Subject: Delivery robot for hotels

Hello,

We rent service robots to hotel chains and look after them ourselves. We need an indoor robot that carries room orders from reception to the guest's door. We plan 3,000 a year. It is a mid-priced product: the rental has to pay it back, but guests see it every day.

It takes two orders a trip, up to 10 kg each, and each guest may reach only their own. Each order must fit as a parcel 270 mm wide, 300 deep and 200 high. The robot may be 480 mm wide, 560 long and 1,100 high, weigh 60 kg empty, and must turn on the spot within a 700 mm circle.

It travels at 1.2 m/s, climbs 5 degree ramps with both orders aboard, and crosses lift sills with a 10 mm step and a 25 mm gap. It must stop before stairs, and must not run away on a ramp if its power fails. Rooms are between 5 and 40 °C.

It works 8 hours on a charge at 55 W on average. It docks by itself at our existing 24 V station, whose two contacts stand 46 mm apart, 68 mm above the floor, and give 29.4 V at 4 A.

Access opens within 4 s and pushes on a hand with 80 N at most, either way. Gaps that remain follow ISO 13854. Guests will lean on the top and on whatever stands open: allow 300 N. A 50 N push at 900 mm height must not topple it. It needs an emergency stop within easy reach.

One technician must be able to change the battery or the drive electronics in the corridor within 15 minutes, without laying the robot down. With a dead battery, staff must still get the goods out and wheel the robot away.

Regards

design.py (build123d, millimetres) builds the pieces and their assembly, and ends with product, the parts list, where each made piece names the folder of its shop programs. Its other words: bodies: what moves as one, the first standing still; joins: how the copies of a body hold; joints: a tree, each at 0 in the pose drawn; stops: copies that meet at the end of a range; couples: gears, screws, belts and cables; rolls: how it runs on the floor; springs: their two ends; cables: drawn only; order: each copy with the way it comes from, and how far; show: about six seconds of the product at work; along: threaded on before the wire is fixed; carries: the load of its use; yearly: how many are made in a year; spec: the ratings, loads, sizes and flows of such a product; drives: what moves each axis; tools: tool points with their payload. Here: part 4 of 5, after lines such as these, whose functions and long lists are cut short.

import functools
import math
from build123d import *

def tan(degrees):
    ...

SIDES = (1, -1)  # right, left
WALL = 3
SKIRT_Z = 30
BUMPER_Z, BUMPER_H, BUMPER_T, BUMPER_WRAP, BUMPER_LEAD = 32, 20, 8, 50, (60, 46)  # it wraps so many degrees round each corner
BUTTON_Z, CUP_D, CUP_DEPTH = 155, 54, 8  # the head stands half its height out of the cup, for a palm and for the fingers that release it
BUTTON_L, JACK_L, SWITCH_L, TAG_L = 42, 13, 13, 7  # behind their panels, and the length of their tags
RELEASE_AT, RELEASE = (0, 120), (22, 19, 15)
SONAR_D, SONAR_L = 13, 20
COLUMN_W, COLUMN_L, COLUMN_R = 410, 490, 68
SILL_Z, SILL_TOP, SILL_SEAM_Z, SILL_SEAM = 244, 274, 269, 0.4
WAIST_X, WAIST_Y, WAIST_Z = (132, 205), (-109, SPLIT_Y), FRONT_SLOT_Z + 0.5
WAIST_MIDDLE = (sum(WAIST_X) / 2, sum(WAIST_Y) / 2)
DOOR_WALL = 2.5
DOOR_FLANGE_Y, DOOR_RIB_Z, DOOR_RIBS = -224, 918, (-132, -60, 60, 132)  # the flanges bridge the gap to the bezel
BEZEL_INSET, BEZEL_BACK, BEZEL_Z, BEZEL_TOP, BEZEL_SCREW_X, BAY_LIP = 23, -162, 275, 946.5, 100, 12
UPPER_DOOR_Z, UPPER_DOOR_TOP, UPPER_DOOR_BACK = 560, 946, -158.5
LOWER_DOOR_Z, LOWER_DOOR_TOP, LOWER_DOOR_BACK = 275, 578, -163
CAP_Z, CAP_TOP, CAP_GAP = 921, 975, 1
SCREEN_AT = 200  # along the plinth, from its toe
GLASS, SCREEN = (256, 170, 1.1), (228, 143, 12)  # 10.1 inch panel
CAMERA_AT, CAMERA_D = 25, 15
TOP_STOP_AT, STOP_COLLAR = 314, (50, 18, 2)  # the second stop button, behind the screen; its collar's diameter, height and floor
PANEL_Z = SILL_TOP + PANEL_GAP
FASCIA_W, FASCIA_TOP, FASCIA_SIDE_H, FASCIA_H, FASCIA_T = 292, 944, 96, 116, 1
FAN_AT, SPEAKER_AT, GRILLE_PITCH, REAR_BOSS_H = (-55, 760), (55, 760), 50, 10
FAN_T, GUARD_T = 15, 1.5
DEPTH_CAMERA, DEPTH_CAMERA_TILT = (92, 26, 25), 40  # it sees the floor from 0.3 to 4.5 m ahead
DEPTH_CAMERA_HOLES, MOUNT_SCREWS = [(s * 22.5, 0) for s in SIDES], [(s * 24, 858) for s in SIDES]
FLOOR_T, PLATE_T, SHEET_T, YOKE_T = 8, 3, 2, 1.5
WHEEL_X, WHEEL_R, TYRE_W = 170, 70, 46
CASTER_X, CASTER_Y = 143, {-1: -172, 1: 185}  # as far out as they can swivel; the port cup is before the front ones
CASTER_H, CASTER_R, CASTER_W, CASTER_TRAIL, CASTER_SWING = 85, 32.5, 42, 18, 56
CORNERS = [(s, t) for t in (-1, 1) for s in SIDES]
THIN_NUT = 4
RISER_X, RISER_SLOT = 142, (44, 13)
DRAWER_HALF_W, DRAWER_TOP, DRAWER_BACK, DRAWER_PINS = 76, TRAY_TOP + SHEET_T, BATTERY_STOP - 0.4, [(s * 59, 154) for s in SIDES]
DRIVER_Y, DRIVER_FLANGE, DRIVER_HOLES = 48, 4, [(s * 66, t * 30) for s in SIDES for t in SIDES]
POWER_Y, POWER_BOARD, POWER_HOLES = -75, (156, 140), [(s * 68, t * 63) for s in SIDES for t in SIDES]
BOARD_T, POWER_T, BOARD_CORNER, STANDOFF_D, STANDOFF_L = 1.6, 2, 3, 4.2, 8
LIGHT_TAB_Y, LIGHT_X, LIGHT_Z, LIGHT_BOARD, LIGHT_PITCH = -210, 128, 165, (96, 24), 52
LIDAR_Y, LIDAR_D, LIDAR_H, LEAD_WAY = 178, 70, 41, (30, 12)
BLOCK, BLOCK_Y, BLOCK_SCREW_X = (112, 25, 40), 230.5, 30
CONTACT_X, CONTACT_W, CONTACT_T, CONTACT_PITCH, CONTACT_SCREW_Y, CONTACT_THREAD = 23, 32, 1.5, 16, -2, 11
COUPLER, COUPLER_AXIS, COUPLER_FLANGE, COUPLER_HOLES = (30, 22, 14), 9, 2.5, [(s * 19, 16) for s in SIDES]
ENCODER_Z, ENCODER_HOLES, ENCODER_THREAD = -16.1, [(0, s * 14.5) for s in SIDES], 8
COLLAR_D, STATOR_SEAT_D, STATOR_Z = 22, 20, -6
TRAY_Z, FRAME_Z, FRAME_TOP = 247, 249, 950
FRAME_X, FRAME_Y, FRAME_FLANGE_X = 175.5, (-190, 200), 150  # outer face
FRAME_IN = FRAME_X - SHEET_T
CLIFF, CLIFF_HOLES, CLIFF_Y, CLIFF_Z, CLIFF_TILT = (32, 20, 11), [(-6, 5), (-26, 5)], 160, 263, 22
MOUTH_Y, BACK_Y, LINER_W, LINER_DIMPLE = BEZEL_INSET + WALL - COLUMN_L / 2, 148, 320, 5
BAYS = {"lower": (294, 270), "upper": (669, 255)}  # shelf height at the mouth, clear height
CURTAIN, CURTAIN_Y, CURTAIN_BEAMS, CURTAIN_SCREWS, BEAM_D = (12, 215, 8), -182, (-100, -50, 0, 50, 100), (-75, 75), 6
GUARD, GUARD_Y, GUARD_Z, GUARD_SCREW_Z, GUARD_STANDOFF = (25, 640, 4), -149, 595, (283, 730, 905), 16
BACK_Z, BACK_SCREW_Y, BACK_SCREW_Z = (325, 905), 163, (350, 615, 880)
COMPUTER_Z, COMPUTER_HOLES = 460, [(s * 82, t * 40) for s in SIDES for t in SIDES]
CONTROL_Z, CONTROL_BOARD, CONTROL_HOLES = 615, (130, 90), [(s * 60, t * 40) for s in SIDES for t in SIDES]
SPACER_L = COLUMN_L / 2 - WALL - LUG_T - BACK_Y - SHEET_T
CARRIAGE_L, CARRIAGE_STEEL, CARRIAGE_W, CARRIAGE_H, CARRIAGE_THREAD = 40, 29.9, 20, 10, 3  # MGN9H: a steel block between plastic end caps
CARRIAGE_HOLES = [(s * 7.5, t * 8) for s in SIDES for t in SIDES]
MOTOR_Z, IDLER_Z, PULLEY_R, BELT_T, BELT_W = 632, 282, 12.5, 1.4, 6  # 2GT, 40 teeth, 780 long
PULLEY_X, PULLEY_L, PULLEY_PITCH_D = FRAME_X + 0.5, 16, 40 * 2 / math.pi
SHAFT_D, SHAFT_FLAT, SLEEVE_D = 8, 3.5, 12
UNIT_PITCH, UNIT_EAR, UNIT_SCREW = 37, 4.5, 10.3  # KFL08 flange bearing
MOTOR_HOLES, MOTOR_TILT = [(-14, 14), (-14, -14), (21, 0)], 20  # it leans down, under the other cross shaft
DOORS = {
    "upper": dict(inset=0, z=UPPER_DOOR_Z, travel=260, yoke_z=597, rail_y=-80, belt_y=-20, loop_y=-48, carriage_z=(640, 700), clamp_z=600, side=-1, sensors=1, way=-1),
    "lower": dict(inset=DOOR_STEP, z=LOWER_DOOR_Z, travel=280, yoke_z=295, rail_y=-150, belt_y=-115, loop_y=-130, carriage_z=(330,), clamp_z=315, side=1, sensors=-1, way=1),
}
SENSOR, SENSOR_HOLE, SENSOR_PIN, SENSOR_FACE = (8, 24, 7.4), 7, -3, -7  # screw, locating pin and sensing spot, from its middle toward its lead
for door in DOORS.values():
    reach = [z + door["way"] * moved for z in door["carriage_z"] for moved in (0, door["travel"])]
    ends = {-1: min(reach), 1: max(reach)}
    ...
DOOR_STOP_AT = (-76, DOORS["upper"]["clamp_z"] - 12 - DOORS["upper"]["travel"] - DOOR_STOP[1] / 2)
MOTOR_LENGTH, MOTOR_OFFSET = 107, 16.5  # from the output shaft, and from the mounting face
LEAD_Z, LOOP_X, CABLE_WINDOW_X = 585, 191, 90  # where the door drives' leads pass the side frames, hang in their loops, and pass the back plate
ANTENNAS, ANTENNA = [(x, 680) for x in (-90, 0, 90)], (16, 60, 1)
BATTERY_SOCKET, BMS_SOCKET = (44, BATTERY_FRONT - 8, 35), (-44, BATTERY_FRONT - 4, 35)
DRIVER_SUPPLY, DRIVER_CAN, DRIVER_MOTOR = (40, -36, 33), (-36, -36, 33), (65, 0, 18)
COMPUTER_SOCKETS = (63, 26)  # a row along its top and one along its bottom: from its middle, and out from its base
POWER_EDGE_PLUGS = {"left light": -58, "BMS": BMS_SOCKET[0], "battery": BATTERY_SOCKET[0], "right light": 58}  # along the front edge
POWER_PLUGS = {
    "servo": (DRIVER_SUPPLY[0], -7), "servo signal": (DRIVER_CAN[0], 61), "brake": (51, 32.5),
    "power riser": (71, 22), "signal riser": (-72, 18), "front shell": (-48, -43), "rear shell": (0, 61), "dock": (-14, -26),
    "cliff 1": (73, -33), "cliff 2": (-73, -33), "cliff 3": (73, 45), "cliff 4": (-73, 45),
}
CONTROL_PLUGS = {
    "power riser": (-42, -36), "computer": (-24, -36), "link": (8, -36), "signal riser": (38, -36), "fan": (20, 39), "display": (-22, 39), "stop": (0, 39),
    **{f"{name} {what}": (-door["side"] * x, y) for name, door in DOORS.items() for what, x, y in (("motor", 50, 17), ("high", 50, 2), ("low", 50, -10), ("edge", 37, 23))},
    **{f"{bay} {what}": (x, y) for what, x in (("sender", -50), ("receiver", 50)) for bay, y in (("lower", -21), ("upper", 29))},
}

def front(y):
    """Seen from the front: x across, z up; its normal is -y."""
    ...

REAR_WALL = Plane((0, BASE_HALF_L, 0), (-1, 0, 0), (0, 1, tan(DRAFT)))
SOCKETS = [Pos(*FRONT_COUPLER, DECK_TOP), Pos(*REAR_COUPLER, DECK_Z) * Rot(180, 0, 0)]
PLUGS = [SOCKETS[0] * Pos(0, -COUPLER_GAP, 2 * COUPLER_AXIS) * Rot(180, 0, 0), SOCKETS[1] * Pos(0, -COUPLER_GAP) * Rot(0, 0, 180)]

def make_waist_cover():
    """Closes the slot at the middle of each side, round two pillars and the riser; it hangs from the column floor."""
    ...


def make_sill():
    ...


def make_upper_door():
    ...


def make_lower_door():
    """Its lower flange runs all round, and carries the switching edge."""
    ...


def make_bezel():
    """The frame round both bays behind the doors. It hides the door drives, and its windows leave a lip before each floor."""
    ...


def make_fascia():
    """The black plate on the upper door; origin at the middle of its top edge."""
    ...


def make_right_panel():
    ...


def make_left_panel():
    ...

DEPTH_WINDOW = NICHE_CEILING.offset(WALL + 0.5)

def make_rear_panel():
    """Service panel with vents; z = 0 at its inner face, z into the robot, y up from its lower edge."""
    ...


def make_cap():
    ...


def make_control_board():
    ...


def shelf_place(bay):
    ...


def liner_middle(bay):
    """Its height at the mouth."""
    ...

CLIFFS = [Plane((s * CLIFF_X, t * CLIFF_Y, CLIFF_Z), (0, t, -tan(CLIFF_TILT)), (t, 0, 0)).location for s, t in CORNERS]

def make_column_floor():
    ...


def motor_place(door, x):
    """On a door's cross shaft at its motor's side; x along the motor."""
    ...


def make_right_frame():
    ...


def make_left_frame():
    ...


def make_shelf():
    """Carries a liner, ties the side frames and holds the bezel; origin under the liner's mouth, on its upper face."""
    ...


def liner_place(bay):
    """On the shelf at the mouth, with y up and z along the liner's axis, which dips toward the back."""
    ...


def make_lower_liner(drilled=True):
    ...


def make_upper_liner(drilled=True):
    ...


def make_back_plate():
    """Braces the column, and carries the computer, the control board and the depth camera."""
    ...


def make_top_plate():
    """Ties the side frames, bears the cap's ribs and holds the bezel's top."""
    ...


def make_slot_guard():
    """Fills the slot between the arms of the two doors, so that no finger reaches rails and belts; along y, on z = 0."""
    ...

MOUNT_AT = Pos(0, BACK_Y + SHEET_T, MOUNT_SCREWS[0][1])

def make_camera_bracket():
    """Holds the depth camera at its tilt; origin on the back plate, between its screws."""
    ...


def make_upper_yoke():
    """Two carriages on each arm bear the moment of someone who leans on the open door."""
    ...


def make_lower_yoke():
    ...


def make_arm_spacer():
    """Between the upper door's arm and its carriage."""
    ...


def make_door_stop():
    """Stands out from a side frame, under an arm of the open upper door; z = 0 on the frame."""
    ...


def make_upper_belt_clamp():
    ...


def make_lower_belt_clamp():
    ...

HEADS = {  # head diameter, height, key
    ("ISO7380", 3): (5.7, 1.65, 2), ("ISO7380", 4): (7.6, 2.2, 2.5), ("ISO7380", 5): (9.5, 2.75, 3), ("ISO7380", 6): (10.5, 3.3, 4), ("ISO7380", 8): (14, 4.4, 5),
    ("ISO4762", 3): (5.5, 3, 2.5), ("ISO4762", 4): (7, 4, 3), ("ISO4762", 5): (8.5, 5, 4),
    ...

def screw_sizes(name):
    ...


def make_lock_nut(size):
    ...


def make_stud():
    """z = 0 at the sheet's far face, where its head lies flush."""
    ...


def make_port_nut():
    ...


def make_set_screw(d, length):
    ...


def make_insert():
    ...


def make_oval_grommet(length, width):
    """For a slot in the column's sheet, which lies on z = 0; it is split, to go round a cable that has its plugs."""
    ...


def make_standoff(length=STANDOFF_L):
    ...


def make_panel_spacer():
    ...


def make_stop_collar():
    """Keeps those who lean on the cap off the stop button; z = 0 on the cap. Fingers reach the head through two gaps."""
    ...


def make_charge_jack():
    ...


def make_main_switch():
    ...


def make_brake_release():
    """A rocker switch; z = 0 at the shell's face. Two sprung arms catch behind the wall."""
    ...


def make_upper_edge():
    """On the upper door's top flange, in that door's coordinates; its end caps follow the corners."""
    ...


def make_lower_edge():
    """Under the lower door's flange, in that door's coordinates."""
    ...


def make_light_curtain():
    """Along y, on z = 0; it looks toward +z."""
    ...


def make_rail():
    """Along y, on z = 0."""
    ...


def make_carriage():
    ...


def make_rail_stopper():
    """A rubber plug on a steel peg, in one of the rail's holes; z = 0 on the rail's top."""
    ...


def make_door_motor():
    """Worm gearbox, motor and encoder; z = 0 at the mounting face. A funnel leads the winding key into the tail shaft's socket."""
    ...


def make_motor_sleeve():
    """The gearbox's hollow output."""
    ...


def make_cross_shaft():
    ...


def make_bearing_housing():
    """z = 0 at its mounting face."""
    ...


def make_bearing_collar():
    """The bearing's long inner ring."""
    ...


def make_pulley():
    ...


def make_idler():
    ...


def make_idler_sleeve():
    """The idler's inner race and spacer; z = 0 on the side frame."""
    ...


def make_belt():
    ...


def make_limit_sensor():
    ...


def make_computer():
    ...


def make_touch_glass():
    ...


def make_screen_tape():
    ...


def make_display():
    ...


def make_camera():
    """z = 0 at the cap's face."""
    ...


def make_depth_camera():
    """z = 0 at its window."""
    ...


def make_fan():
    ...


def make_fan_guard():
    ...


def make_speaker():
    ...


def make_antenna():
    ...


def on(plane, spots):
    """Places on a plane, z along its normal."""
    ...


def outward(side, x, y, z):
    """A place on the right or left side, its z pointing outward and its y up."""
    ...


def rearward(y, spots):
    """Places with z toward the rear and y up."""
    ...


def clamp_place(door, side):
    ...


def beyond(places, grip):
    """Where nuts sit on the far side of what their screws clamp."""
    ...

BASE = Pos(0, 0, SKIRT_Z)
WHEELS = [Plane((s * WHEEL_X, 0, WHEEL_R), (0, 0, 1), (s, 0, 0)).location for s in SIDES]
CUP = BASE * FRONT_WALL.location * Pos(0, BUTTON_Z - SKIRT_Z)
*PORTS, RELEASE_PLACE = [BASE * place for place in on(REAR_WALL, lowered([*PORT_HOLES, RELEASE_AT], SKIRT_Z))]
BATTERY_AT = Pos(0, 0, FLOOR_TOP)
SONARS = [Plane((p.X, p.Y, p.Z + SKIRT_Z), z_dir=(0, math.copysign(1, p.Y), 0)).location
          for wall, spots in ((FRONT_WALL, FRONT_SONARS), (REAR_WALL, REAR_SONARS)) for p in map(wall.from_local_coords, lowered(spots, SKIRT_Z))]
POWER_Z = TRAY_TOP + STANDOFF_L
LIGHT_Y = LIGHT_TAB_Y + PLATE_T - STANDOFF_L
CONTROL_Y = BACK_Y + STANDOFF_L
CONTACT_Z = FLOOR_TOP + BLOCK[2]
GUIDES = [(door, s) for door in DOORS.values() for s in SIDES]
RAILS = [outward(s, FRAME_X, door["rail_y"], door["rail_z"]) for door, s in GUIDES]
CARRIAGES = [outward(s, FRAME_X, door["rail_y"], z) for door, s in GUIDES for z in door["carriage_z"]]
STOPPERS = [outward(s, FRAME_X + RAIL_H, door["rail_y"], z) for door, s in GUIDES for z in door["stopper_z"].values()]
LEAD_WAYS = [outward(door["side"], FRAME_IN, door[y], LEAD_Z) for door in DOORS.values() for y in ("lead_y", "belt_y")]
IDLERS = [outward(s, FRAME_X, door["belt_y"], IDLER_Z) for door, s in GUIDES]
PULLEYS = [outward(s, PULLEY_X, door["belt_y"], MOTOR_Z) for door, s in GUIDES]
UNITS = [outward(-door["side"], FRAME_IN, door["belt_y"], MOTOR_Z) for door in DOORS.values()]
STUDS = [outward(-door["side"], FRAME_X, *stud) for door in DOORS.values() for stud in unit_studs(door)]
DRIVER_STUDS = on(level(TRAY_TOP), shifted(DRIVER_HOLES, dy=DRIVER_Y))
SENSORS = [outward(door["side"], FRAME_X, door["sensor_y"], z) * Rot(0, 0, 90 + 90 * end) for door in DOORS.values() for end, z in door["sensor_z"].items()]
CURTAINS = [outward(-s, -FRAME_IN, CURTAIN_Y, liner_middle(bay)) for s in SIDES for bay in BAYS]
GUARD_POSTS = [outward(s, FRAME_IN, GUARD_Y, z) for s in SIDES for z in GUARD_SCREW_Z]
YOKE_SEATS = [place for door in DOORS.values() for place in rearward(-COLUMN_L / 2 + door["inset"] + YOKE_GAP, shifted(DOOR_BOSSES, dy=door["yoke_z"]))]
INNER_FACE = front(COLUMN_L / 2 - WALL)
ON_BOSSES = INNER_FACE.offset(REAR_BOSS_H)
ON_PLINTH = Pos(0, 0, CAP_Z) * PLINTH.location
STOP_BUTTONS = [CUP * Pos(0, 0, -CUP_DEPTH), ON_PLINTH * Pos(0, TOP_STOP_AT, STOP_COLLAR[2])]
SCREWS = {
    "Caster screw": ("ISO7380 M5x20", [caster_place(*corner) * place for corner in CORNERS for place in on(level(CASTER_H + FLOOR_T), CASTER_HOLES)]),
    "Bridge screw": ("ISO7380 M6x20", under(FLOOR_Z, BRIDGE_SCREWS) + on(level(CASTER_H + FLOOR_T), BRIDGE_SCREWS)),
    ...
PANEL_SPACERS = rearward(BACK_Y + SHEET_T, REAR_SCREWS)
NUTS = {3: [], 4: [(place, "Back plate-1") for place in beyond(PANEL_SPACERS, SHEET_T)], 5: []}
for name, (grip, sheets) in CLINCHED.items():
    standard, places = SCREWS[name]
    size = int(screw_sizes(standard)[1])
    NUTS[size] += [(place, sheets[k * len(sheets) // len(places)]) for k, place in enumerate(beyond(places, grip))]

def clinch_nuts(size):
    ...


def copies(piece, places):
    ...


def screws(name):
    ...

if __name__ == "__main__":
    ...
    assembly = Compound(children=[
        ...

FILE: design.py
        PORTS[0] * make_charge_jack(),  # Charge jack-1
        PORTS[1] * make_main_switch(),  # Main switch-1
        *copies(make_port_nut(), [port * Pos(0, 0, -WALL - THIN_NUT) for port in PORTS]),  # Port nut
        RELEASE_PLACE * make_brake_release(),  # Brake release-1
        *copies(make_waist_cover(), [Pos(s * WAIST_MIDDLE[0], WAIST_MIDDLE[1], WAIST_Z) * Rot(0, 0, 90 - 90 * s) for s in SIDES]),  # Waist cover
        Pos(0, 0, TRAY_Z) * make_column_floor(),  # Column floor-1
        *copies(make_oval_grommet(*RISER_SLOT), [Pos(s * RISER_X, 0, TRAY_Z) for s in SIDES]),  # Riser grommet
        *copies(make_oval_grommet(*LEAD_WAY), [*LEAD_WAYS, Pos(0, LIDAR_Y, TRAY_Z)]),  # Lead grommet
        Pos(0, 0, SILL_Z) * make_sill(),  # Sill-1
        Pos(0, 0, FRAME_Z) * make_right_frame(),  # Right frame-1
        Pos(0, 0, FRAME_Z) * make_left_frame(),  # Left frame-1
        *copies(make_shelf(), map(shelf_place, BAYS)),  # Shelf
        Pos(0, BACK_Y, BACK_Z[0]) * make_back_plate(),  # Back plate-1
        Pos(0, 0, FRAME_TOP) * make_top_plate(),  # Top plate-1
        liner_place("lower") * make_lower_liner(),  # Lower liner-1
        liner_place("upper") * make_upper_liner(),  # Upper liner-1
        Pos(0, 0, BEZEL_Z) * make_bezel(),  # Bezel-1
        *copies(make_light_curtain(), CURTAINS),  # Light curtain
        *copies(make_standoff(GUARD_STANDOFF), GUARD_POSTS),  # Guard standoff
        *copies(make_slot_guard(), [outward(s, FRAME_IN + GUARD_STANDOFF, GUARD_Y, GUARD_Z) for s in SIDES]),  # Slot guard
        rearward(BACK_Y + SHEET_T, [(0, COMPUTER_Z)])[0] * make_computer(),  # Computer-1
        rearward(CONTROL_Y, [(0, CONTROL_Z)])[0] * make_control_board(),  # Control board-1
        *copies(make_rail(), RAILS),  # Rail
        *copies(make_carriage(), CARRIAGES),  # Carriage
        *copies(make_rail_stopper(), STOPPERS),  # Rail stopper
        *copies(make_door_stop(), [outward(s, FRAME_X, *DOOR_STOP_AT) for s in SIDES]),  # Door stop
        *copies(make_door_motor(), [motor_place(door, FRAME_IN) for door in DOORS.values()]),  # Door motor
        *copies(make_motor_sleeve(), [outward(door["side"], FRAME_IN, door["belt_y"], MOTOR_Z) for door in DOORS.values()]),  # Motor sleeve
        *copies(make_cross_shaft(), [outward(1, 0, door["belt_y"], MOTOR_Z) for door in DOORS.values()]),  # Cross shaft
        *copies(make_bearing_housing(), UNITS),  # Bearing housing
        *copies(make_bearing_collar(), UNITS),  # Bearing collar
        *copies(make_stud(), beyond(STUDS, 0) + DRIVER_STUDS + rearward(DRAWER_BACK - SHEET_T, DRAWER_PINS)),  # Stud
        *copies(make_lock_nut(4), beyond(STUDS, SHEET_T + UNIT_EAR)),  # Bearing nut
        *copies(make_pulley(), PULLEYS),  # Pulley
        *copies(make_set_screw(4, 6), [Pos(s * (PULLEY_X + 12.5), door["belt_y"], MOTOR_Z + SHAFT_FLAT + 6) for door, s in GUIDES]),  # Set screw
        *copies(make_set_screw(3, 3), [unit * Pos(0, SHAFT_FLAT + 3, -UNIT_SCREW) * Rot(-90, 0, 0) for unit in UNITS]),  # Collar screw
        *copies(make_idler_sleeve(), IDLERS),  # Idler sleeve
        *copies(make_idler(), [idler * Pos(0, 0, PULLEY_X - FRAME_X) for idler in IDLERS]),  # Idler
        *copies(make_lock_nut(5), beyond(IDLERS, SHEET_T)),  # Idler nut
        *copies(make_belt(), [outward(s, PULLEY_X + 1.5, door["belt_y"], (MOTOR_Z + IDLER_Z) / 2) for door, s in GUIDES]),  # Belt
        *copies(make_limit_sensor(), SENSORS),  # Limit sensor
        *copies(make_lock_nut(3), beyond(SCREWS["Sensor screw"][1], 4 + SHEET_T)),  # Sensor nut
        *copies(make_upper_belt_clamp(), [clamp_place(DOORS["upper"], s) for s in SIDES]),  # Upper belt clamp
        *copies(make_lower_belt_clamp(), [clamp_place(DOORS["lower"], s) for s in SIDES]),  # Lower belt clamp
        *copies(make_arm_spacer(), [carriage * Pos(0, 0, CARRIAGE_H) for carriage in CARRIAGES[:4]]),  # Arm spacer
        Pos(0, 0, DOORS["upper"]["yoke_z"]) * make_upper_yoke(),  # Upper yoke-1
        Pos(0, 0, DOORS["lower"]["yoke_z"]) * make_lower_yoke(),  # Lower yoke-1
        Pos(0, 0, UPPER_DOOR_Z) * make_upper_door(),  # Upper door-1
        Pos(0, 0, LOWER_DOOR_Z) * make_lower_door(),  # Lower door-1
        Pos(0, 0, UPPER_DOOR_Z) * make_upper_edge(),  # Upper switching edge-1
        Pos(0, 0, LOWER_DOOR_Z) * make_lower_edge(),  # Lower switching edge-1
        *copies(make_insert(), YOKE_SEATS),  # Insert
        front(-COLUMN_L / 2).location * Pos(0, FASCIA_TOP) * make_fascia(),  # Fascia-1
        Pos(0, 0, CAP_Z) * make_cap(),  # Cap-1
        ON_PLINTH * Pos(0, SCREEN_AT) * make_touch_glass(),  # Touch glass-1
        ON_PLINTH * Pos(0, SCREEN_AT, -GLASS[2]) * make_display(),  # Display-1
        ON_PLINTH * Pos(0, SCREEN_AT, -GLASS[2]) * make_screen_tape(),  # Screen tape-1
        ON_PLINTH * Pos(0, CAMERA_AT) * make_camera(),  # Camera-1
        ON_PLINTH * Pos(0, TOP_STOP_AT) * make_stop_collar(),  # Stop collar-1
        Pos(0, 0, PANEL_Z) * make_right_panel(),  # Right panel-1
        Pos(0, 0, PANEL_Z) * make_left_panel(),  # Left panel-1
        *copies(make_panel_spacer(), PANEL_SPACERS),  # Panel spacer
        INNER_FACE.location * Pos(0, PANEL_Z) * make_rear_panel(),  # Rear panel-1
        ON_BOSSES.location * Pos(FAN_AT) * make_fan(),  # Fan-1
        ON_BOSSES.offset(FAN_T).location * Pos(FAN_AT) * make_fan_guard(),  # Fan guard-1
        ON_BOSSES.location * Pos(SPEAKER_AT) * make_speaker(),  # Speaker-1
        MOUNT_AT * make_camera_bracket(),  # Camera bracket-1
        DEPTH_WINDOW.location * make_depth_camera(),  # Depth camera-1
        *copies(make_antenna(), on(INNER_FACE, ANTENNAS)),  # Antenna
        *clinch_nuts(3),  # Clinch nut M3
        *clinch_nuts(4),  # Clinch nut M4
        *clinch_nuts(5),  # Clinch nut M5
        *screws("Caster screw"),  # Caster screw
        *screws("Bridge screw"),  # Bridge screw
        *screws("Post screw"),  # Post screw
        *screws("Rod screw"),  # Rod screw
        *screws("Rod foot screw"),  # Rod foot screw
        *screws("End screw"),  # End screw
        *screws("Encoder screw"),  # Encoder screw
        *screws("Hub screw"),  # Hub screw
        *screws("Axle screw"),  # Axle screw
        *screws("Tray screw"),  # Tray screw
        *screws("Hatch screw"),  # Hatch screw
        *screws("Drawer screw"),  # Drawer screw
        *screws("Board screw"),  # Board screw
        *screws("Block screw"),  # Block screw
        *screws("Contact screw"),  # Contact screw
        *screws("Pillar screw"),  # Pillar screw
        *screws("Bracket screw"),  # Bracket screw
        *screws("Lidar screw"),  # Lidar screw
        *screws("Step screw"),  # Step screw
        *screws("Shell screw"),  # Shell screw
        *screws("Skirt screw"),  # Skirt screw
        *screws("Socket screw"),  # Socket screw
        *screws("Plug screw"),  # Plug screw
        *screws("Side screw"),  # Side screw
        *screws("Sill screw"),  # Sill screw
        *screws("Waist screw"),  # Waist screw
        *screws("Foot screw"),  # Foot screw
        *screws("Shelf screw"),  # Shelf screw
        *screws("Back screw"),  # Back screw
        *screws("Top screw"),  # Top screw
        *screws("Computer screw"),  # Computer screw
        *screws("Liner screw"),  # Liner screw
        *screws("Bezel screw"),  # Bezel screw
        *screws("Guard screw"),  # Guard screw
        *screws("Curtain screw"),  # Curtain screw
        *screws("Mount screw"),  # Mount screw
        *screws("Stop screw"),  # Stop screw
        *screws("Camera screw"),  # Camera screw
        *screws("Rail screw"),  # Rail screw
        *screws("Cliff screw"),  # Cliff screw
        *screws("Motor screw"),  # Motor screw
        *screws("Idler screw"),  # Idler screw
        *screws("Sensor screw"),  # Sensor screw
        *screws("Door screw"),  # Door screw
        *screws("Upper arm screw"),  # Upper arm screw
        *screws("Lower arm screw"),  # Lower arm screw
        *screws("Clamp screw"),  # Clamp screw
        *screws("Cap screw"),  # Cap screw
        *screws("Panel screw"),  # Panel screw
        *screws("Fan screw"),  # Fan screw
        *screws("Fitting screw"),  # Fitting screw
        *screws("Rear screw"),  # Rear screw
    ])


# ---- Cables
#
# Rails      24 V drive, 28 A     battery -> 30 A fuse -> relay K1 -> servo driver, set to 14 A a wheel; 3 A fuse -> power riser -> door bridges
#                                 K2 charges the driver's capacitors through 10 ohm before K1 closes
#            24 V logic, 1.8 A    battery -> its own 3 A fuse -> main switch -> converters, cliff sensors; power riser -> control board -> computer
#            12 V, 2 A            power board -> lights, relay coils; control board -> display, fan, its 5 V converter
#            5 V                  power board (2 A) -> its controller, sonars; control board (0.5 A) -> its controller, door encoders
#            charge, 29.4 V       dock contacts (4 A, two diodes) or jack (2 A, one) -> 5 A fuse -> battery
#            brake, 9 A for 1 s   servo driver's supply -> closed contacts of K1 and K2 -> brake lead -> brake release -> 1.5 ohm, later K3 and 0.1 ohm
# The power board's controller reads the volts of dock, jack, battery and drive rail, the stop buttons, the bumper and the four cliff sensors.
# It reports a welded K1 if the drive rail stays up.
# Hub motors, with encoders and Hall sensors: servo driver, by one cable each through the axle; its phases are 1.5 mm2, in PTFE
# Door motors and their encoders: the two DRV8870 of the control board, whose controller reads their current, the limit sensors, the light
# curtains and the switching edges. It reverses a door that meets something, whichever way it runs, and takes the last 25 mm at 30 mm/s.
# It presses the open upper door onto its stops before it switches the motor off.
# The driver's stop input: without 12 V on it the driver brakes at 1.4 m/s2 and then shuts off. It is fed through one closed contact of each
# stop button and a transistor, which a cliff sensor that sees no floor, a live jack or the watchdog opens. The doors work on the charger.
# The buttons' other contacts, in series too, keep K1 up through a 1 s delay, in which the doors back off; without the watchdog's pulses it falls at once.
# K1 changes over, so the drive rail leaves the battery before it meets the brake resistor, and no contact lies across the driver's outputs.
# The wheels then brake through the diodes of its dead bridges, at 2 m/s2 at most. K3 falls 2 s later; they creep at 0.2 m/s on a 5 degree ramp.
# Brake release: one pole opens the brake circuit, so that the robot is wheeled freely with or without power; the other acts as the stop button.
# Both boards, the sonars and the battery's protection board (RS485), and the servo driver (CAN): signal riser -> link -> computer
# Lidar, display, cameras, speaker and antennas: computer; fan: control board
# Upper stop button: control board -> signal riser -> power board
CABLE_COLOURS = {"power": "black rubber", "signal": "grey plastic", "plus": "red plastic"}
RISER_Z, RISER_RUN_Z, RISER_Y = 197, 272, 190
OVER_DRIVER_Z, OVER_LINER_Z, LANE_X, LANE_Y = 178.5, 940, 57, 202


def cable(kind, d, corners, bodies=()):
    """Straight runs between corners, joined by bends of three diameters' radius; bodies: those of its first corners."""
    corners = [Vector(corner) for corner in corners]
    ways = [(b - a).normalized() for a, b in zip(corners, corners[1:])]
    owners = [*bodies, *["chassis"] * len(corners)]
    points = [(owners[0], corners[0], ways[0])]
    for owner, corner, into, out in zip(owners[1:], corners[1:], ways, ways[1:]):
        reach = 3.1 * d * tan(into.get_angle(out) / 2)
        points += [(owner, corner - into * reach, into), (owner, corner + out * reach, out)]
    points.append((owners[len(ways)], corners[-1], ways[-1]))
    return {"d": d, "finish": CABLE_COLOURS[kind], "through": [[body, [round(v, 2) for v in at], [round(v, 3) for v in way]] for body, at, way in points]}


def spot(place, *local):
    return tuple((place * Pos(*local)).position)


def from_edge(name, y):
    """Out of a plug at the power board's front edge, as far as y."""
    x, z = POWER_EDGE_PLUGS[name], POWER_Z + POWER_T + 3
    return [(x, POWER_Y - POWER_BOARD[1] / 2, z), (x, y, z)]


def from_power(name, z, dx=0):
    """Up from a plug on the power board, as far as z."""
    x, y = POWER_PLUGS[name]
    return [(x + dx, POWER_Y + y, POWER_Z + POWER_T), (x + dx, POWER_Y + y, z)]


def from_control(name, y):
    """Rearward from a plug on the control board, as far as y."""
    x, z = -CONTROL_PLUGS[name][0], CONTROL_Z + CONTROL_PLUGS[name][1]
    return [(x, CONTROL_Y + BOARD_T, z), (x, y, z)]


def from_computer(x, y=LANE_Y):
    """Up from the computer's sockets into the lane behind the control board."""
    socket_y, z = BACK_Y + SHEET_T + COMPUTER_SOCKETS[1], COMPUTER_Z + COMPUTER_SOCKETS[0]
    return [(x, socket_y, z), (x, socket_y, z + 14), (x, y, z + 52)]


def level_with(corners, x=None, y=None):
    """The corners, and one more at the height of the last."""
    last = corners[-1]
    return [*corners, (last[0] if x is None else x, last[1] if y is None else y, last[2])]


def from_shell(plug, x, length=10):
    """Out of the back of a shell's plug, x from its middle."""
    return [spot(plug, x, COUPLER[1] + out, COUPLER_AXIS) for out in (0, length)]


DRIVER_AT = Pos(0, DRIVER_Y, DRAWER_TOP)
front_socket, rear_socket = (spot(socket, 0, COUPLER[1], COUPLER_AXIS) for socket in SOCKETS)
front_plug = from_power("front shell", front_socket[2])
button_end = spot(CUP, 0, 0, -CUP_DEPTH - BUTTON_L)
bumper_lead = spot(BASE * REAR_WALL.location, BUMPER_LEAD[0], BUMPER_LEAD[1] - SKIRT_Z)
stop_lead, bumper_plug = from_shell(PLUGS[0], 11, 12.6), from_shell(PLUGS[1], 0, 24)
CABLES = [
    cable("signal", 4, [(0, LIDAR_Y, TRAY_Z - 3), (0, LIDAR_Y, COMPUTER_Z - COMPUTER_SOCKETS[0])]),
    cable("power", 7, [*level_with(front_plug, front_socket[0]), front_socket]),
    cable("signal", 5, [*level_with(from_power("rear shell", OVER_DRIVER_Z - 0.5), y=110), (0, 145, rear_socket[2]), rear_socket]),
    cable("signal", 4, [*level_with(stop_lead, -40), (-40, -165, button_end[2] + 12), (0, -165, button_end[2]), button_end]),
    cable("signal", 2, [*bumper_plug, (0, bumper_plug[1][1], 146), (-34, 238, 136), (-48, 238, 95), (bumper_lead[0], 238, 85), (bumper_lead[0], 238, bumper_lead[2]), bumper_lead]),
    cable("power", 5, [*level_with(level_with(from_power("brake", OVER_DRIVER_Z - 0.5), 8, -6), y=110), (8, 145, rear_socket[2]), (8, *rear_socket[1:])]),
]
for name, kind, d, socket in (("battery", "power", 7, BATTERY_SOCKET), ("BMS", "signal", 4, BMS_SOCKET)):
    x, y, z = spot(BATTERY_AT, *socket)
    CABLES.append(cable(kind, d, [*from_edge(name, -168), (x, -168, z), (x, y, z)]))
for name, kind, d, socket, z in (("servo", "power", 7, DRIVER_SUPPLY, 200), ("servo signal", "signal", 4, DRIVER_CAN, 192)):
    x, y, top = spot(DRIVER_AT, *socket)
    CABLES.append(cable(kind, d, [*from_power(name, z), (x, y, z), (x, y, top)]))
for s, port, depth in zip(SIDES, PORTS, (JACK_L, SWITCH_L)):
    lead, (behind, end) = from_shell(PLUGS[1], -13 * s), (spot(port, 0, 0, -depth - TAG_L - out) for out in (22, 0))
    CABLES.append(cable("power", 3, [*lead, (*lead[1][:2], 140), (*behind[:2], 140), behind, end]))
lead, (behind, end) = from_shell(PLUGS[1], -4, 13), (spot(RELEASE_PLACE, -2.8, 3.5, -RELEASE[2] - TAG_L - out) for out in (24, 0))
CABLES.append(cable("power", 4, [*lead, (*lead[1][:2], 152), (*behind[:2], 145), behind, end]))
for n, (place, (s, t)) in enumerate(zip(CLIFFS, CORNERS), 1):  # the cliff sensors' leads climb beside the risers
    x, y, z = s * RISER_X, t * 15, CLIFF_Z + 1
    behind, end = (spot(place, -CLIFF[0] - out, -6) for out in (7, 0))
    CABLES.append(cable("signal", 3, [*level_with(from_power(f"cliff {n}", RISER_Z + 9), x, y), (x, y, z), (s * 152, t * 40, z), (s * 152, t * 100, z), behind, end]))

for k, (hand, s) in enumerate((("right", 1), ("left", -1))):
    # A hub motor's cable hangs in a loop that follows the suspension
    wheel, carrier, loop_x = WHEELS[k], f"{hand} carrier", s * 84.5
    socket = spot(DRIVER_AT, s * DRIVER_MOTOR[0], *DRIVER_MOTOR[1:])
    loop = [(loop_x, 0, WHEEL_R), (loop_x, 0, 118), (loop_x, 55, 95), (loop_x, 96, 105), (loop_x, 96, socket[2]), (loop_x, socket[1], socket[2]), socket]
    CABLES += [
        cable("power", 6, [spot(wheel, 0, 0, -22), *loop], [carrier] * 3),
        cable("plus", 2.5, [spot(wheel, *p) for p in ((-1, 0, -22), (-1, 0, -9), (24, 0, -9))], [carrier] * 3),
        cable("signal", 1.5, [spot(wheel, *p) for p in ((1.5, 0, -22), (1.5, 0, -14.8), (18, 0, -14.8))], [carrier] * 3),
    ]
    light = (s * (LIGHT_X - LIGHT_BOARD[0] / 2), LIGHT_Y - BOARD_T - 3, LIGHT_Z)
    front_sonar, rear_sonar = (spot(SONARS[n], 0, 0, -SONAR_L) for n in (k, 3 - k))
    contact = (s * CONTACT_X, BLOCK_Y + CONTACT_SCREW_Y, CONTACT_Z + CONTACT_T + 1.5)
    dock = from_power("dock", OVER_DRIVER_Z, 2 * s)
    front_lead, rear_lead = from_shell(PLUGS[0], -7 + 4 * s, 24.4 - 1.6 * s), from_shell(PLUGS[1], -9 * s, 18)
    CABLES += [
        cable("power", 3, [*from_edge(f"{hand} light", -160), (s * 62, -190, LIGHT_Z), (s * 62, light[1], LIGHT_Z), light]),
        cable("signal", 3, [*level_with(front_lead, front_sonar[0]), front_sonar]),
        cable("signal", 3, [*rear_lead, (*rear_lead[1][:2], 150), (rear_sonar[0], 212, 150), (rear_sonar[0], 212, rear_sonar[2]), rear_sonar]),
        cable("plus" if s > 0 else "power", 3, [*level_with(dock, y=125), (dock[0][0], 125, contact[2]), (contact[0], 190, contact[2]), contact]),
    ]
    # The risers climb through the waist covers, run back under the lower shelf and rise behind the back plate
    kind = "power" if s > 0 else "signal"
    plug, x = from_control(f"{kind} riser", RISER_Y), s * RISER_X
    rise = [(x, -5, RISER_Z), (x, -5, RISER_RUN_Z), (x, RISER_Y, RISER_RUN_Z), (x, RISER_Y, plug[1][2])]
    CABLES.append(cable(kind, 7, [*level_with(from_power(f"{kind} riser", RISER_Z), s * 118), *rise, *plug[::-1]]))

for name, door in DOORS.items():
    s, window_x, run_x = door["side"], door["side"] * CABLE_WINDOW_X, door["side"] * 125
    x, y, z = spot(motor_place(door, FRAME_IN), MOTOR_LENGTH - 6, 0, -MOTOR_OFFSET - 13)
    CABLES.append(cable("power", 5, [*level_with(level_with(from_control(f"{name} motor", 186), window_x), y=135), (window_x, y, z), (x, y, z)]))
    # A switching edge's flat lead is stuck along its door and arm, and hangs from there in a rolling loop outside the belt
    x, y, fixed_y = s * LOOP_X, door["loop_y"], door["belt_y"] + 2
    if name == "upper":
        wall, arm, z, sag = s * (COLUMN_W / 2 - DOOR_WALL - 1), s * (door["arm_x"] - YOKE_T - 0.7), sum(door["carriage_z"]) / 2, 445
        edge = [(s * 168, DOOR_FLANGE_Y + out, UPPER_DOOR_TOP + up) for out, up in ((-1, 4), (3, 4), (3, -10))]
        carried = [*edge, (wall, -175, DOOR_RIB_Z - 10), (wall, -175, z + 64), (arm, -175, z + 52), (arm, -175, z), (arm, y, z), (x, y, door["clamp_z"]), (x, y, LEAD_Z)]
    else:
        arm, z, sag = s * (door["arm_x"] + 0.7), door["yoke_z"] + 4, IDLER_Z + 2
        carried = [*((arm, LOWER_DOOR_BACK + out, LOWER_DOOR_Z - 4) for out in (0, 4)), (arm, LOWER_DOOR_BACK + 4, z), (arm, y, z), (x, y, sag), (x, fixed_y, sag)]
    loop = [(x, u, sag) for u in (y, fixed_y) if (x, u, sag) not in carried]
    inside = [*level_with(level_with(from_control(f"{name} edge", 166), window_x - s * 8), y=125), (run_x - s * 8, fixed_y, LEAD_Z), (x, fixed_y, LEAD_Z)]
    CABLES.append(cable("signal", 1, [*carried, *loop, *inside[::-1]], [f"{name} door"] * len(carried)))
    for what, (end, sensor_z) in zip(("low", "high"), door["sensor_z"].items()):
        x, y, slot_z = s * (FRAME_X + 2.3), door["lead_y"] - door["sensors"] * 2, LEAD_Z + 7 * end
        inside = [(run_x, 20, slot_z), (run_x, y, slot_z), (x, y, slot_z), (x, y, sensor_z - end * SENSOR[1] / 2)]
        CABLES.append(cable("signal", 2.5, [*level_with(level_with(from_control(f"{name} {what}", 180), window_x), y=125), *inside]))
for s, what in zip(SIDES, ("sender", "receiver")):
    for bay, end, turn_y, run_z in (("lower", 1, -160, 602), ("upper", -1, -52, 648)):
        x, z = s * (FRAME_IN - 5.5), liner_middle(bay) + end * (CURTAIN[1] / 2 - 16)
        inside = [(s * 132, 60, run_z), (s * 132, turn_y, run_z), (x, turn_y, run_z), (x, turn_y, z), (x, CURTAIN_Y + CURTAIN[0] / 2, z)]
        CABLES.append(cable("signal", 3, [*level_with(level_with(from_control(f"{bay} {what}", 172), s * (CABLE_WINDOW_X + 8)), y=125), *inside]))

for name, kind in (("computer", "power"), ("link", "signal")):
    socket = from_computer(-CONTROL_PLUGS[name][0])[0]
    CABLES.append(cable(kind, 5, [*from_control(name, socket[1]), socket]))
for kind, d, start, x in (("signal", 5, from_computer(-LANE_X), -LANE_X), ("power", 3.5, [*from_control("display", LANE_Y), (-CONTROL_PLUGS["display"][0], LANE_Y, 690)], LANE_X)):
    socket, behind = (spot(ON_PLINTH, x, SCREEN_AT + y, -GLASS[2] - 9) for y in (40, 58))
    lane = [] if x == start[-1][0] else [(x, LANE_Y, 760)]
    CABLES.append(cable(kind, d, [*start, *lane, (x, LANE_Y, OVER_LINER_Z), (x, behind[1], OVER_LINER_Z), behind, socket]))
camera, behind = (spot(ON_PLINTH, 0, CAMERA_AT + y, -WALL - 4) for y in (13, 35))
top_stop = spot(STOP_BUTTONS[1], 0, 0, -BUTTON_L)
depth_camera, below = (spot(DEPTH_WINDOW.location, -38, -DEPTH_CAMERA[1] / 2 - y, 15) for y in (-1, 25))
rear_y = COLUMN_L / 2 - WALL
fan, speaker = (FAN_AT[0], rear_y - REAR_BOSS_H - FAN_T / 2, FAN_AT[1] - 30), (SPEAKER_AT[0], rear_y - REAR_BOSS_H - 19, SPEAKER_AT[1] - 16)
CABLES += [
    cable("signal", 3, [*from_computer(-63), (-63, LANE_Y, OVER_LINER_Z), (-63, -60, OVER_LINER_Z), (0, -110, OVER_LINER_Z), behind, camera]),
    cable("signal", 4, [*from_computer(below[0]), (below[0], LANE_Y, 780), (*below[:2], 820), below, depth_camera]),
    *(cable(kind, 1.5, [*from_computer(42 + dx, speaker[1]), (42 + dx, speaker[1], 680), (speaker[0] + dx, speaker[1], 720), (speaker[0] + dx, *speaker[1:])])
      for kind, dx in (("plus", 2), ("power", -2))),
    cable("power", 2.5, [*from_control("fan", fan[1]), (*fan[:2], 700), fan]),
    cable("signal", 4, [*from_control("stop", 190), (0, 190, 690), (48, 190, 770), (48, 190, OVER_LINER_Z), (*top_stop[:2], OVER_LINER_Z), top_stop]),
]

for (x, z), socket_x in zip(ANTENNAS, (-48, 8, 56)):
    y, foot = rear_y - ANTENNA[2], z - ANTENNA[1] / 2
    CABLES.append(cable("power", 1.2, [*from_computer(socket_x, y - 20), (x, y, foot - 20), (x, y, foot)]))

# ---- The product


def named(name, *numbers):
    return [f"{name}-{n}" for n in numbers]


def span(name, first, last):
    return named(name, *range(first, last + 1))


def share(name, k, count):
    """The k-th lot of count copies, k from 0."""
    return span(name, k * count + 1, (k + 1) * count)


def every(name):
    return span(name, 1, len(SCREWS[name][1]))


def made(name, material, finish, **more):
    return {name: {"folder": name.lower().replace(" ", "_"), "material": material, "finish": finish, **more}}


def bought(name, what, finish, material, grams, threads=(), **more):
    return {name: {"bought": what, "finish": finish, "material": material, "grams": grams, **({"threads": list(threads)} if threads else {}), **more}}


def thread(d, pitch, start, end, male=False):
    return {"male": male, "d": d, "pitch": pitch, "from": list(start), "to": list(end)}


SPECIAL_SCREWS = {
    "FLANGED": "flanged button head screw ISO 7380-2", "WAFER": "wafer head screw", "WAFER-TAPPING": "wafer head thread-forming screw",
    "SHOULDER-TAPPING": "thread-forming screw with shoulder 6 x 2.3,",
}


def bought_screw(name):
    standard, d, length = screw_sizes(SCREWS[name][0])
    if standard not in SPECIAL_SCREWS:
        return {name: {"bought": SCREWS[name][0]}}
    head, height, key = HEADS[standard, d]
    pitch, grams = {3: 0.5, 5: 0.8, 8: 1.25, 2.9: -1.1, 4.2: -1.4}[d], round((d * d * length + head * head * height) / 200, 1)
    return bought(name, f"{SPECIAL_SCREWS[standard]} {SCREWS[name][0].split()[1]}", ZINC, "steel", grams, [thread(d, pitch, (0, 0, 0), (0, 0, -length), True)])


def put(names, way, travel):
    return {"put": [names] if isinstance(names, str) else list(names), "from": list(way), "travel": travel}


def driven(name, first=1, last=None, way_in=None):
    """Steps that drive these screws, each along its own axis; way_in: the moves that lead out from there."""
    standard, places = SCREWS[name]
    ways = {}
    for n in range(first, (last or len(places)) + 1):
        ways.setdefault(tuple(round(v, 4) + 0 for v in Plane(places[n - 1]).z_dir), []).append(f"{name}-{n}")
    travel = screw_sizes(standard)[2] + 4
    if way_in:
        return [{"put": names, "path": [[v * travel for v in way], *way_in(way)]} for way, names in ways.items()]
    return [put(names, way, travel) for way, names in ways.items()]


def clinched(sheet):
    """Steps that press a sheet's nuts in."""
    ways = {}
    for size, nuts in NUTS.items():
        for n, (place, host) in enumerate(nuts, 1):
            if host == sheet:
                ways.setdefault(tuple(round(v, 4) + 0 for v in Plane(place).z_dir), []).append(f"Clinch nut M{size}-{n}")
    return [put(names, way, 3) for way, names in ways.items()]


def from_the_front(way):
    return [[0, 0, 36], [0, -COLUMN_L, 0]]


def driven_lot(name, k, count):
    return driven(name, k * count + 1, (k + 1) * count)


def group(name, first, steps, way, travel):
    """Builds a group on the bench, and puts it in."""
    return [{"group": name, "steps": [{"put": [first] if isinstance(first, str) else first}, *steps]}, put(f"@{name}", way, travel)]


ABOVE, BELOW, AHEAD, BEHIND = (0, 0, 1), (0, 0, -1), (0, -1, 0), (0, 1, 0)
HANDS = ("right", "left")
CASTERS = [f"{end} {hand} caster" for end in ("front", "rear") for hand in HANDS]
WHITE, BLACK, ZINC = "#ecebe8 plastic", "black paint", "zinc steel"
HUB_MOTOR = "frameless outer-rotor servo motor 100 x 26, 24 V 80 W, 4.5 N m, 12 peak"
CASTER = "twin-wheel swivel caster 65 mm, polyurethane, ball race, plate 60 x 60, 50 kg"
GUIDE = "miniature linear guide MGN9H, rail 400"
GEARMOTOR = "worm gear motor 24 V 1.2 A, 50:1, 100 rpm, 1 N m, self-locking, hollow D output 8, with Hall encoder and a 3 mm socket for winding by hand"
FLANGE_UNIT = "flange bearing unit KFL08, self-aligning"
IDLER = "idler pulley 2GT 40 teeth with ball bearing and spacer"
DRAWER_CONNECTOR = "blind-mate drawer connector, 2 ways of 20 A and 12 of 3 A, floating contacts"
COVER_BEARING, HUB_BEARING = (f"deep-groove ball bearing {size}-2RS, greased, with two rubber seals" for size in (6003, 6002))
TOUCH = "touch display 10.1 inch, 12 V 6 W, with bonded cover glass and a mounting frame of acrylic foam tape 0.5"

PIECES = {
    **made("Floor plate", "aluminium 6061-T6", BLACK),
    **made("Caster bridge", "aluminium 6061-T6", "aluminium"),
    **made("Caster post", "aluminium 6061-T6", "aluminium"),
    **made("Guide rod", "hardened shaft steel", "steel"),
    **made("Droop buffer", "rubber NBR", "black rubber"),
    **made("Bump buffer", "rubber NBR", "black rubber"),
    **made("Spring", "spring steel", "blackened steel"),
    **made("Deck post", "aluminium 6061-T6", "aluminium"),
    **made("Wheel carrier", "aluminium 6061-T6", "aluminium"),
    **made("Clamp cap", "mild steel S235", ZINC),
    **made("Axle", "steel C45", "blackened steel"),
    **made("Hub", "aluminium A380", "aluminium"),
    **made("Hub cover", "aluminium A380", "aluminium"),
    **made("Tyre", "rubber NR", "black rubber"),
    **made("Battery pad", "foam", "dark grey foam"),
    **made("Battery hatch", "mild steel S235", BLACK),
    **made("Battery tray", "steel DC01", ZINC),
    **made("Board tray", "steel DC01", ZINC),
    **made("Power board", "FR4", "green plastic"),
    **made("Light board", "FR4", "white plastic"),
    **made("Control board", "FR4", "green plastic"),
    **made("Contact block", "acetal (POM)", "black plastic"),
    **made("Charge contact", "brass C260", "nickel"),
    **made("Deck", "mild steel S235", BLACK),
    **made("Step plate", "steel DC01", "white paint"),
    **made("Side bracket", "steel DC01", ZINC),
    **made("Waist pillar", "aluminium 6061-T6", "aluminium"),
    **made("Front shell", "PC-ABS", WHITE),
    **made("Rear shell", "PC-ABS", WHITE),
    **made("Right lens", "PC", "#a8ecff plastic"),
    **made("Left lens", "PC", "#a8ecff plastic"),
    **made("Button cup", "ABS", WHITE),
    **made("Port cup", "ABS", "grey plastic"),
    **made("Waist cover", "ABS", WHITE),
    **made("Column floor", "steel DC01", BLACK),
    **made("Sill", "ABS", WHITE),
    **made("Right frame", "steel DC01", BLACK),
    **made("Left frame", "steel DC01", BLACK),
    **made("Shelf", "steel DC01", ZINC),
    **made("Back plate", "steel DC01", ZINC),
    **made("Top plate", "steel DC01", ZINC),
    **made("Lower liner", "ABS", "light grey plastic"),
    **made("Upper liner", "ABS", "light grey plastic"),
    **made("Bezel", "ABS", "dark grey plastic"),
    **made("Slot guard", "aluminium 6061-T6", "black anodised aluminium"),
    **made("Camera bracket", "steel DC01", ZINC),
    **made("Upper belt clamp", "acetal (POM)", "black plastic"),
    **made("Lower belt clamp", "acetal (POM)", "black plastic"),
    **made("Arm spacer", "aluminium 6061-T6", "aluminium"),
    **made("Door stop", "aluminium 6061-T6", "aluminium"),
    **made("Upper yoke", "mild steel S235", BLACK),
    **made("Lower yoke", "steel DC01", BLACK),
    **made("Upper door", "ABS", WHITE),
    **made("Lower door", "ABS", WHITE),
    **made("Fascia", "acrylic", "black plastic"),
    **made("Cap", "ABS", WHITE),
    **made("Right panel", "ABS", WHITE),
    **made("Left panel", "ABS", WHITE),
    **made("Rear panel", "ABS", WHITE),
    **bought("Caster plate", CASTER, ZINC, "steel", 110),
    "Caster nut": {"bought": "ISO7040 M5"},
    **bought("Caster fork", CASTER, "grey plastic", "PA6", 50),
    **bought("Caster wheel", CASTER, "dark grey plastic", "polyurethane", 105),
    **bought("Cliff sensor", "time-of-flight distance switch, 0.1 to 4 m, 10 ms, 24 V, NPN, closed while it sees the floor", "black plastic", "plastic", 14,
             [thread(3, 0.5, (*hole, -CLIFF[2] / 2), (*hole, CLIFF[2] / 2)) for hole in CLIFF_HOLES]),
    **bought("Bush", "linear ball bush LM12UU with retaining ring", "steel", "steel", 42),
    **bought("Circlip", "internal circlip DIN 472 32 x 1.2", "blackened steel", "spring steel", 2.2, flexible=True),
    **bought("Hub cap", "rubber blanking plug for a 26 mm hole", "black rubber", "rubber", 3),
    **bought("Key", "parallel key DIN 6885 A 5 x 5 x 12", "steel", "steel", 2),
    **bought("Axle grommet", "oval rubber grommet 6 x 10", "black rubber", "rubber", 0.2),
    **bought("Riser grommet", "split oval rubber grommet 13 x 44", "black rubber", "rubber", 1),
    **bought("Lead grommet", "split oval rubber grommet 12 x 30", "black rubber", "rubber", 0.7),
    **bought("Stator", HUB_MOTOR, "copper", "steel", 1150, [thread(3, 0.5, (*hole, STATOR_Z), (*hole, STATOR_Z + ENCODER_THREAD)) for hole in ENCODER_HOLES]),
    **bought("Magnet ring", HUB_MOTOR, "steel", "steel", 290),
    **bought("Encoder board", "magnetic encoder read head on a carrier, 1024 lines, with three Hall sensors, 5 V", "green plastic", "FR4", 18),
    **bought("Encoder ring", "magnetic encoder pole ring 39 x 47", "blackened steel", "steel", 12),
    **bought("Cover bearing inner", COVER_BEARING, "steel", "steel", 12),
    **bought("Cover bearing outer", COVER_BEARING, "steel", "steel", 27),
    **bought("Hub bearing inner", HUB_BEARING, "steel", "steel", 9),
    **bought("Hub bearing outer", HUB_BEARING, "steel", "steel", 21),
    **bought("Battery", "lithium battery pack 24 V 20 Ah, 40 A, with protection board, thermistor, RS485 port and pull strap", "blue plastic", "plastic", 5000),
    **bought("Servo driver", "two-channel servo driver 24 V, 15 A a channel, CANopen, with a stop input that ramps down", "black paint", "aluminium", 430),
    "Driver nut": {"bought": "ISO10511 M4"},
    **bought("Shell socket", DRAWER_CONNECTOR, "black plastic", "plastic", 12),
    **bought("Shell plug", DRAWER_CONNECTOR, "black plastic", "plastic", 13),
    **bought("Bumper strip", "self-adhesive safety edge 8 x 20 with 8k2 end resistor", "black rubber", "rubber", 55),
    **bought("Upper switching edge", "self-adhesive safety edge 15 x 12 with 8k2 end resistor and flat lead", "black rubber", "rubber", 40),
    **bought("Lower switching edge", "self-adhesive safety edge 6 x 9 with 8k2 end resistor and flat lead", "black rubber", "rubber", 20),
    **bought("Light curtain", "light curtain, sender or receiver, 5 beams, 24 V, NPN", "black plastic", "plastic", 28, [thread(3, 0.5, (0, y, 0), (0, y, 6)) for y in CURTAIN_SCREWS]),
    "Guard standoff": {"bought": f"STANDOFF M3x{GUARD_STANDOFF}"},
    "Standoff": {"bought": "STANDOFF M3x8"},
    **{f"Clinch nut M{size}": {"bought": f"CLINCH M{size}"} for size in NUTS},
    **bought("Lidar", "scanning lidar 360 degrees, 25 m, USB, 5 V 2.5 W", "black plastic", "plastic", 190),
    **bought("Stop button", "emergency stop button 22 mm, latching, two closed contacts, 24 V 3 A", "#b81f2d plastic", "plastic", 45, [thread(22, 1, (0, 0, 0), (0, 0, -14), True)]),
    **bought("Button nut", "panel nut M22 x 1", ZINC, "steel", 7, [thread(22, 1, (0, 0, 0), (0, 0, 4))]),
    **bought("Stop collar", "self-adhesive protective collar 50 x 18 for a 22 mm stop button, with two finger gaps", "#f2c230 plastic", "plastic", 8),
    **bought("Sonar", "ultrasonic sensor 13 mm in a rubber sleeve, 5 V, RS485", "black rubber", "rubber", 8),
    **bought("Charge jack", "DC panel socket 5.5 x 2.1 with solder tags, 30 V 3 A", "nickel", "brass", 4, [thread(8, 1, (0, 0, 0), (0, 0, -8), True)]),
    **bought("Main switch", "latching push switch 8 mm with a 10 mm button, 30 V 3 A", "stainless steel", "steel", 6, [thread(8, 1, (0, 0, 0), (0, 0, -8), True)]),
    "Port nut": {"bought": "ISO4035 M8x1"},
    **bought("Brake release", "snap-in rocker switch 22 x 19, two poles, 30 V 16 A", "black plastic", "PA6", 8),
    **bought("Computer", "fanless computer 24 V 20 W with inertial unit, Wi-Fi, 4G and lift radio", "dark grey paint", "aluminium", 900),
    **bought("Rail", GUIDE, "steel", "steel", 152),
    **bought("Carriage", GUIDE, "steel", "steel", 26, [thread(3, 0.5, (*hole, CARRIAGE_H), (*hole, CARRIAGE_H - CARRIAGE_THREAD)) for hole in CARRIAGE_HOLES]),
    **bought("Rail stopper", "rubber end stopper with steel peg for 9 mm rail", "red rubber", "rubber", 1),
    **bought("Door motor", GEARMOTOR, ZINC, "steel", 340, [thread(3, 0.5, (*hole, 0), (*hole, -7)) for hole in MOTOR_HOLES]),
    **bought("Motor sleeve", GEARMOTOR, "steel", "steel", 15),
    **bought("Cross shaft", "D-profile shaft 8 h8, stainless, 384 long", "stainless steel", "steel", 148),
    **bought("Bearing housing", FLANGE_UNIT, "zinc", "zinc", 24),
    **bought("Bearing collar", FLANGE_UNIT, "steel", "steel", 6, [thread(3, 0.5, (0, SLEEVE_D / 2, -UNIT_SCREW), (0, SHAFT_D / 2, -UNIT_SCREW))]),
    "Collar screw": {"bought": "ISO4026 M3x3"},
    "Stud": {"bought": "STUD M4x12"},
    "Bearing nut": {"bought": "ISO10511 M4"},
    **bought("Pulley", "toothed pulley 2GT 40 teeth, bore 8", "aluminium", "aluminium", 16, [thread(4, 0.7, (0, 9.5, 12.5), (0, 4, 12.5))]),
    "Set screw": {"bought": "ISO4026 M4x6"},
    **bought("Idler sleeve", IDLER, "steel", "steel", 5),
    **bought("Idler", IDLER, "aluminium", "aluminium", 12),
    "Idler nut": {"bought": "ISO7040 M5"},
    **bought("Belt", "toothed belt 780-2GT-6", "black rubber", "rubber", 7),
    **bought("Limit sensor", "inductive proximity sensor 8 x 24, 2.5 mm range, 24 V, NPN open collector", "orange plastic", "plastic", 8),
    "Sensor nut": {"bought": "ISO10511 M3"},
    "Insert": {"bought": "INSERT M3x4"},
    **bought("Touch glass", TOUCH, "clear", "glass", 120),
    **bought("Display", TOUCH, "#cfe4ff plastic", "plastic", 380),
    **bought("Screen tape", TOUCH, "white plastic", "foam", 3),
    **bought("Camera", "camera module, USB, 5 V 1 W", "black plastic", "plastic", 12),
    **bought("Panel spacer", "hexagon spacer M4 x 90, male and female", "nickel", "brass", 30, [thread(4, 0.7, (0, 0, 0), (0, 0, -6), True), thread(4, 0.7, (0, 0, SPACER_L), (0, 0, SPACER_L - 10))]),
    **bought("Fan", "fan 60 x 15, 12 V 1 W", "black plastic", "plastic", 35),
    **bought("Fan guard", "finger guard for 60 mm fan", "nickel", "steel", 14),
    **bought("Speaker", "loudspeaker 50 mm, 8 ohm 3 W", "black paint", "steel", 70),
    **bought("Depth camera", "depth camera, USB, 5 V 2 W", "black plastic", "aluminium", 75, [thread(3, 0.5, (*hole, DEPTH_CAMERA[2]), (*hole, DEPTH_CAMERA[2] - 6)) for hole in DEPTH_CAMERA_HOLES]),
    **bought("Antenna", "adhesive antenna 60 x 16 with lead", "black plastic", "FR4", 3),
    **{name: piece for screw in SCREWS for name, piece in bought_screw(screw).items()},
}

bodies, joints, stops, springs, couples, drives = {"chassis": ["Floor plate-1"]}, [], [], [], [], []
joins = [
    ["Battery pad-1", "Battery tray-1", "glue"],
    *[[f"Standoff-{n}", sheet, "press"] for k, sheet in enumerate(("Board tray-1", "Deck-1", "Back plate-1")) for n in range(4 * k + 1, 4 * k + 5)],
    *[[f"{buffer}-{n}", f"Guide rod-{n}", "press"] for buffer in ("Droop buffer", "Bump buffer") for n in range(1, 5)],
    *[[piece, "Front shell-1", "glue"] for piece in ("Right lens-1", "Left lens-1", "Button cup-1", "Port cup-1")],
    *[[f"Sonar-{n}", "Front shell-1" if n < 3 else "Rear shell-1", "press"] for n in range(1, 5)],
    *[[f"Rail stopper-{n}", f"Rail-{(n + 1) // 2}", "press"] for n in range(1, 9)],
    *[[f"Insert-{n}", "Upper door-1" if n < 7 else "Lower door-1", "press"] for n in range(1, 13)],
    *[[f"Clinch nut M{size}-{n}", sheet, "press"] for size, nuts in NUTS.items() for n, (place, sheet) in enumerate(nuts, 1)],
    *[[grommet, "Column floor-1", "press"] for grommet in ("Riser grommet-1", "Riser grommet-2", "Lead grommet-5")],
    *[[stud, "Board tray-1", "press"] for stud in span("Stud", 5, 10)],
    ["Bumper strip-1", "Rear shell-1", "glue"],
    ["Brake release-1", "Rear shell-1", "snap"],
    *[[f"{door} switching edge-1", f"{door} door-1", "glue"] for door in ("Upper", "Lower")],
    ["Fascia-1", "Upper door-1", "glue"],
    *[["Screen tape-1", piece, "glue"] for piece in ("Touch glass-1", "Cap-1")],
    ["Camera-1", "Cap-1", "glue"],
    ["Stop collar-1", "Cap-1", "glue"],
    *[[antenna, "Rear panel-1", "glue"] for antenna in span("Antenna", 1, 3)],
]
caster_steps, wheel_steps, frame_steps, belt_steps, door_steps, panel_steps = [], [], [], [], [], []

for k, (name, (s, t)) in enumerate(zip(CASTERS, CORNERS)):
    n, x, y = k + 1, s * CASTER_X, CASTER_Y[t]
    bodies |= {f"{name} fork": [f"Caster fork-{n}"], f"{name} wheel": [f"Caster wheel-{n}"]}
    joints += [
        {"name": f"{name} swivel", "type": "hinge", "on": "chassis", "moves": f"{name} fork", "at": [x, y, CASTER_H - 10], "axis": [0, 0, 1]},
        {"name": f"{name} roll", "type": "hinge", "on": f"{name} fork", "moves": f"{name} wheel", "at": [x, y - CASTER_TRAIL, CASTER_R], "axis": [1, 0, 0]},
    ]
    unit = [f"Caster {part}-{n}" for part in ("plate", "fork", "wheel")]
    nuts = [{"put": [f"Caster nut-{m + 1}"], "path": [[0, 0, -10.5], [place.position.X - x, place.position.Y - y, 0]]}
            for m, place in enumerate(SCREWS["Caster screw"][1]) if m // 4 == k]
    caster_steps += group(name, unit, [put(f"Caster bridge-{n}", ABOVE, 40), *driven_lot("Caster screw", k, 4), *nuts], ABOVE, 80)
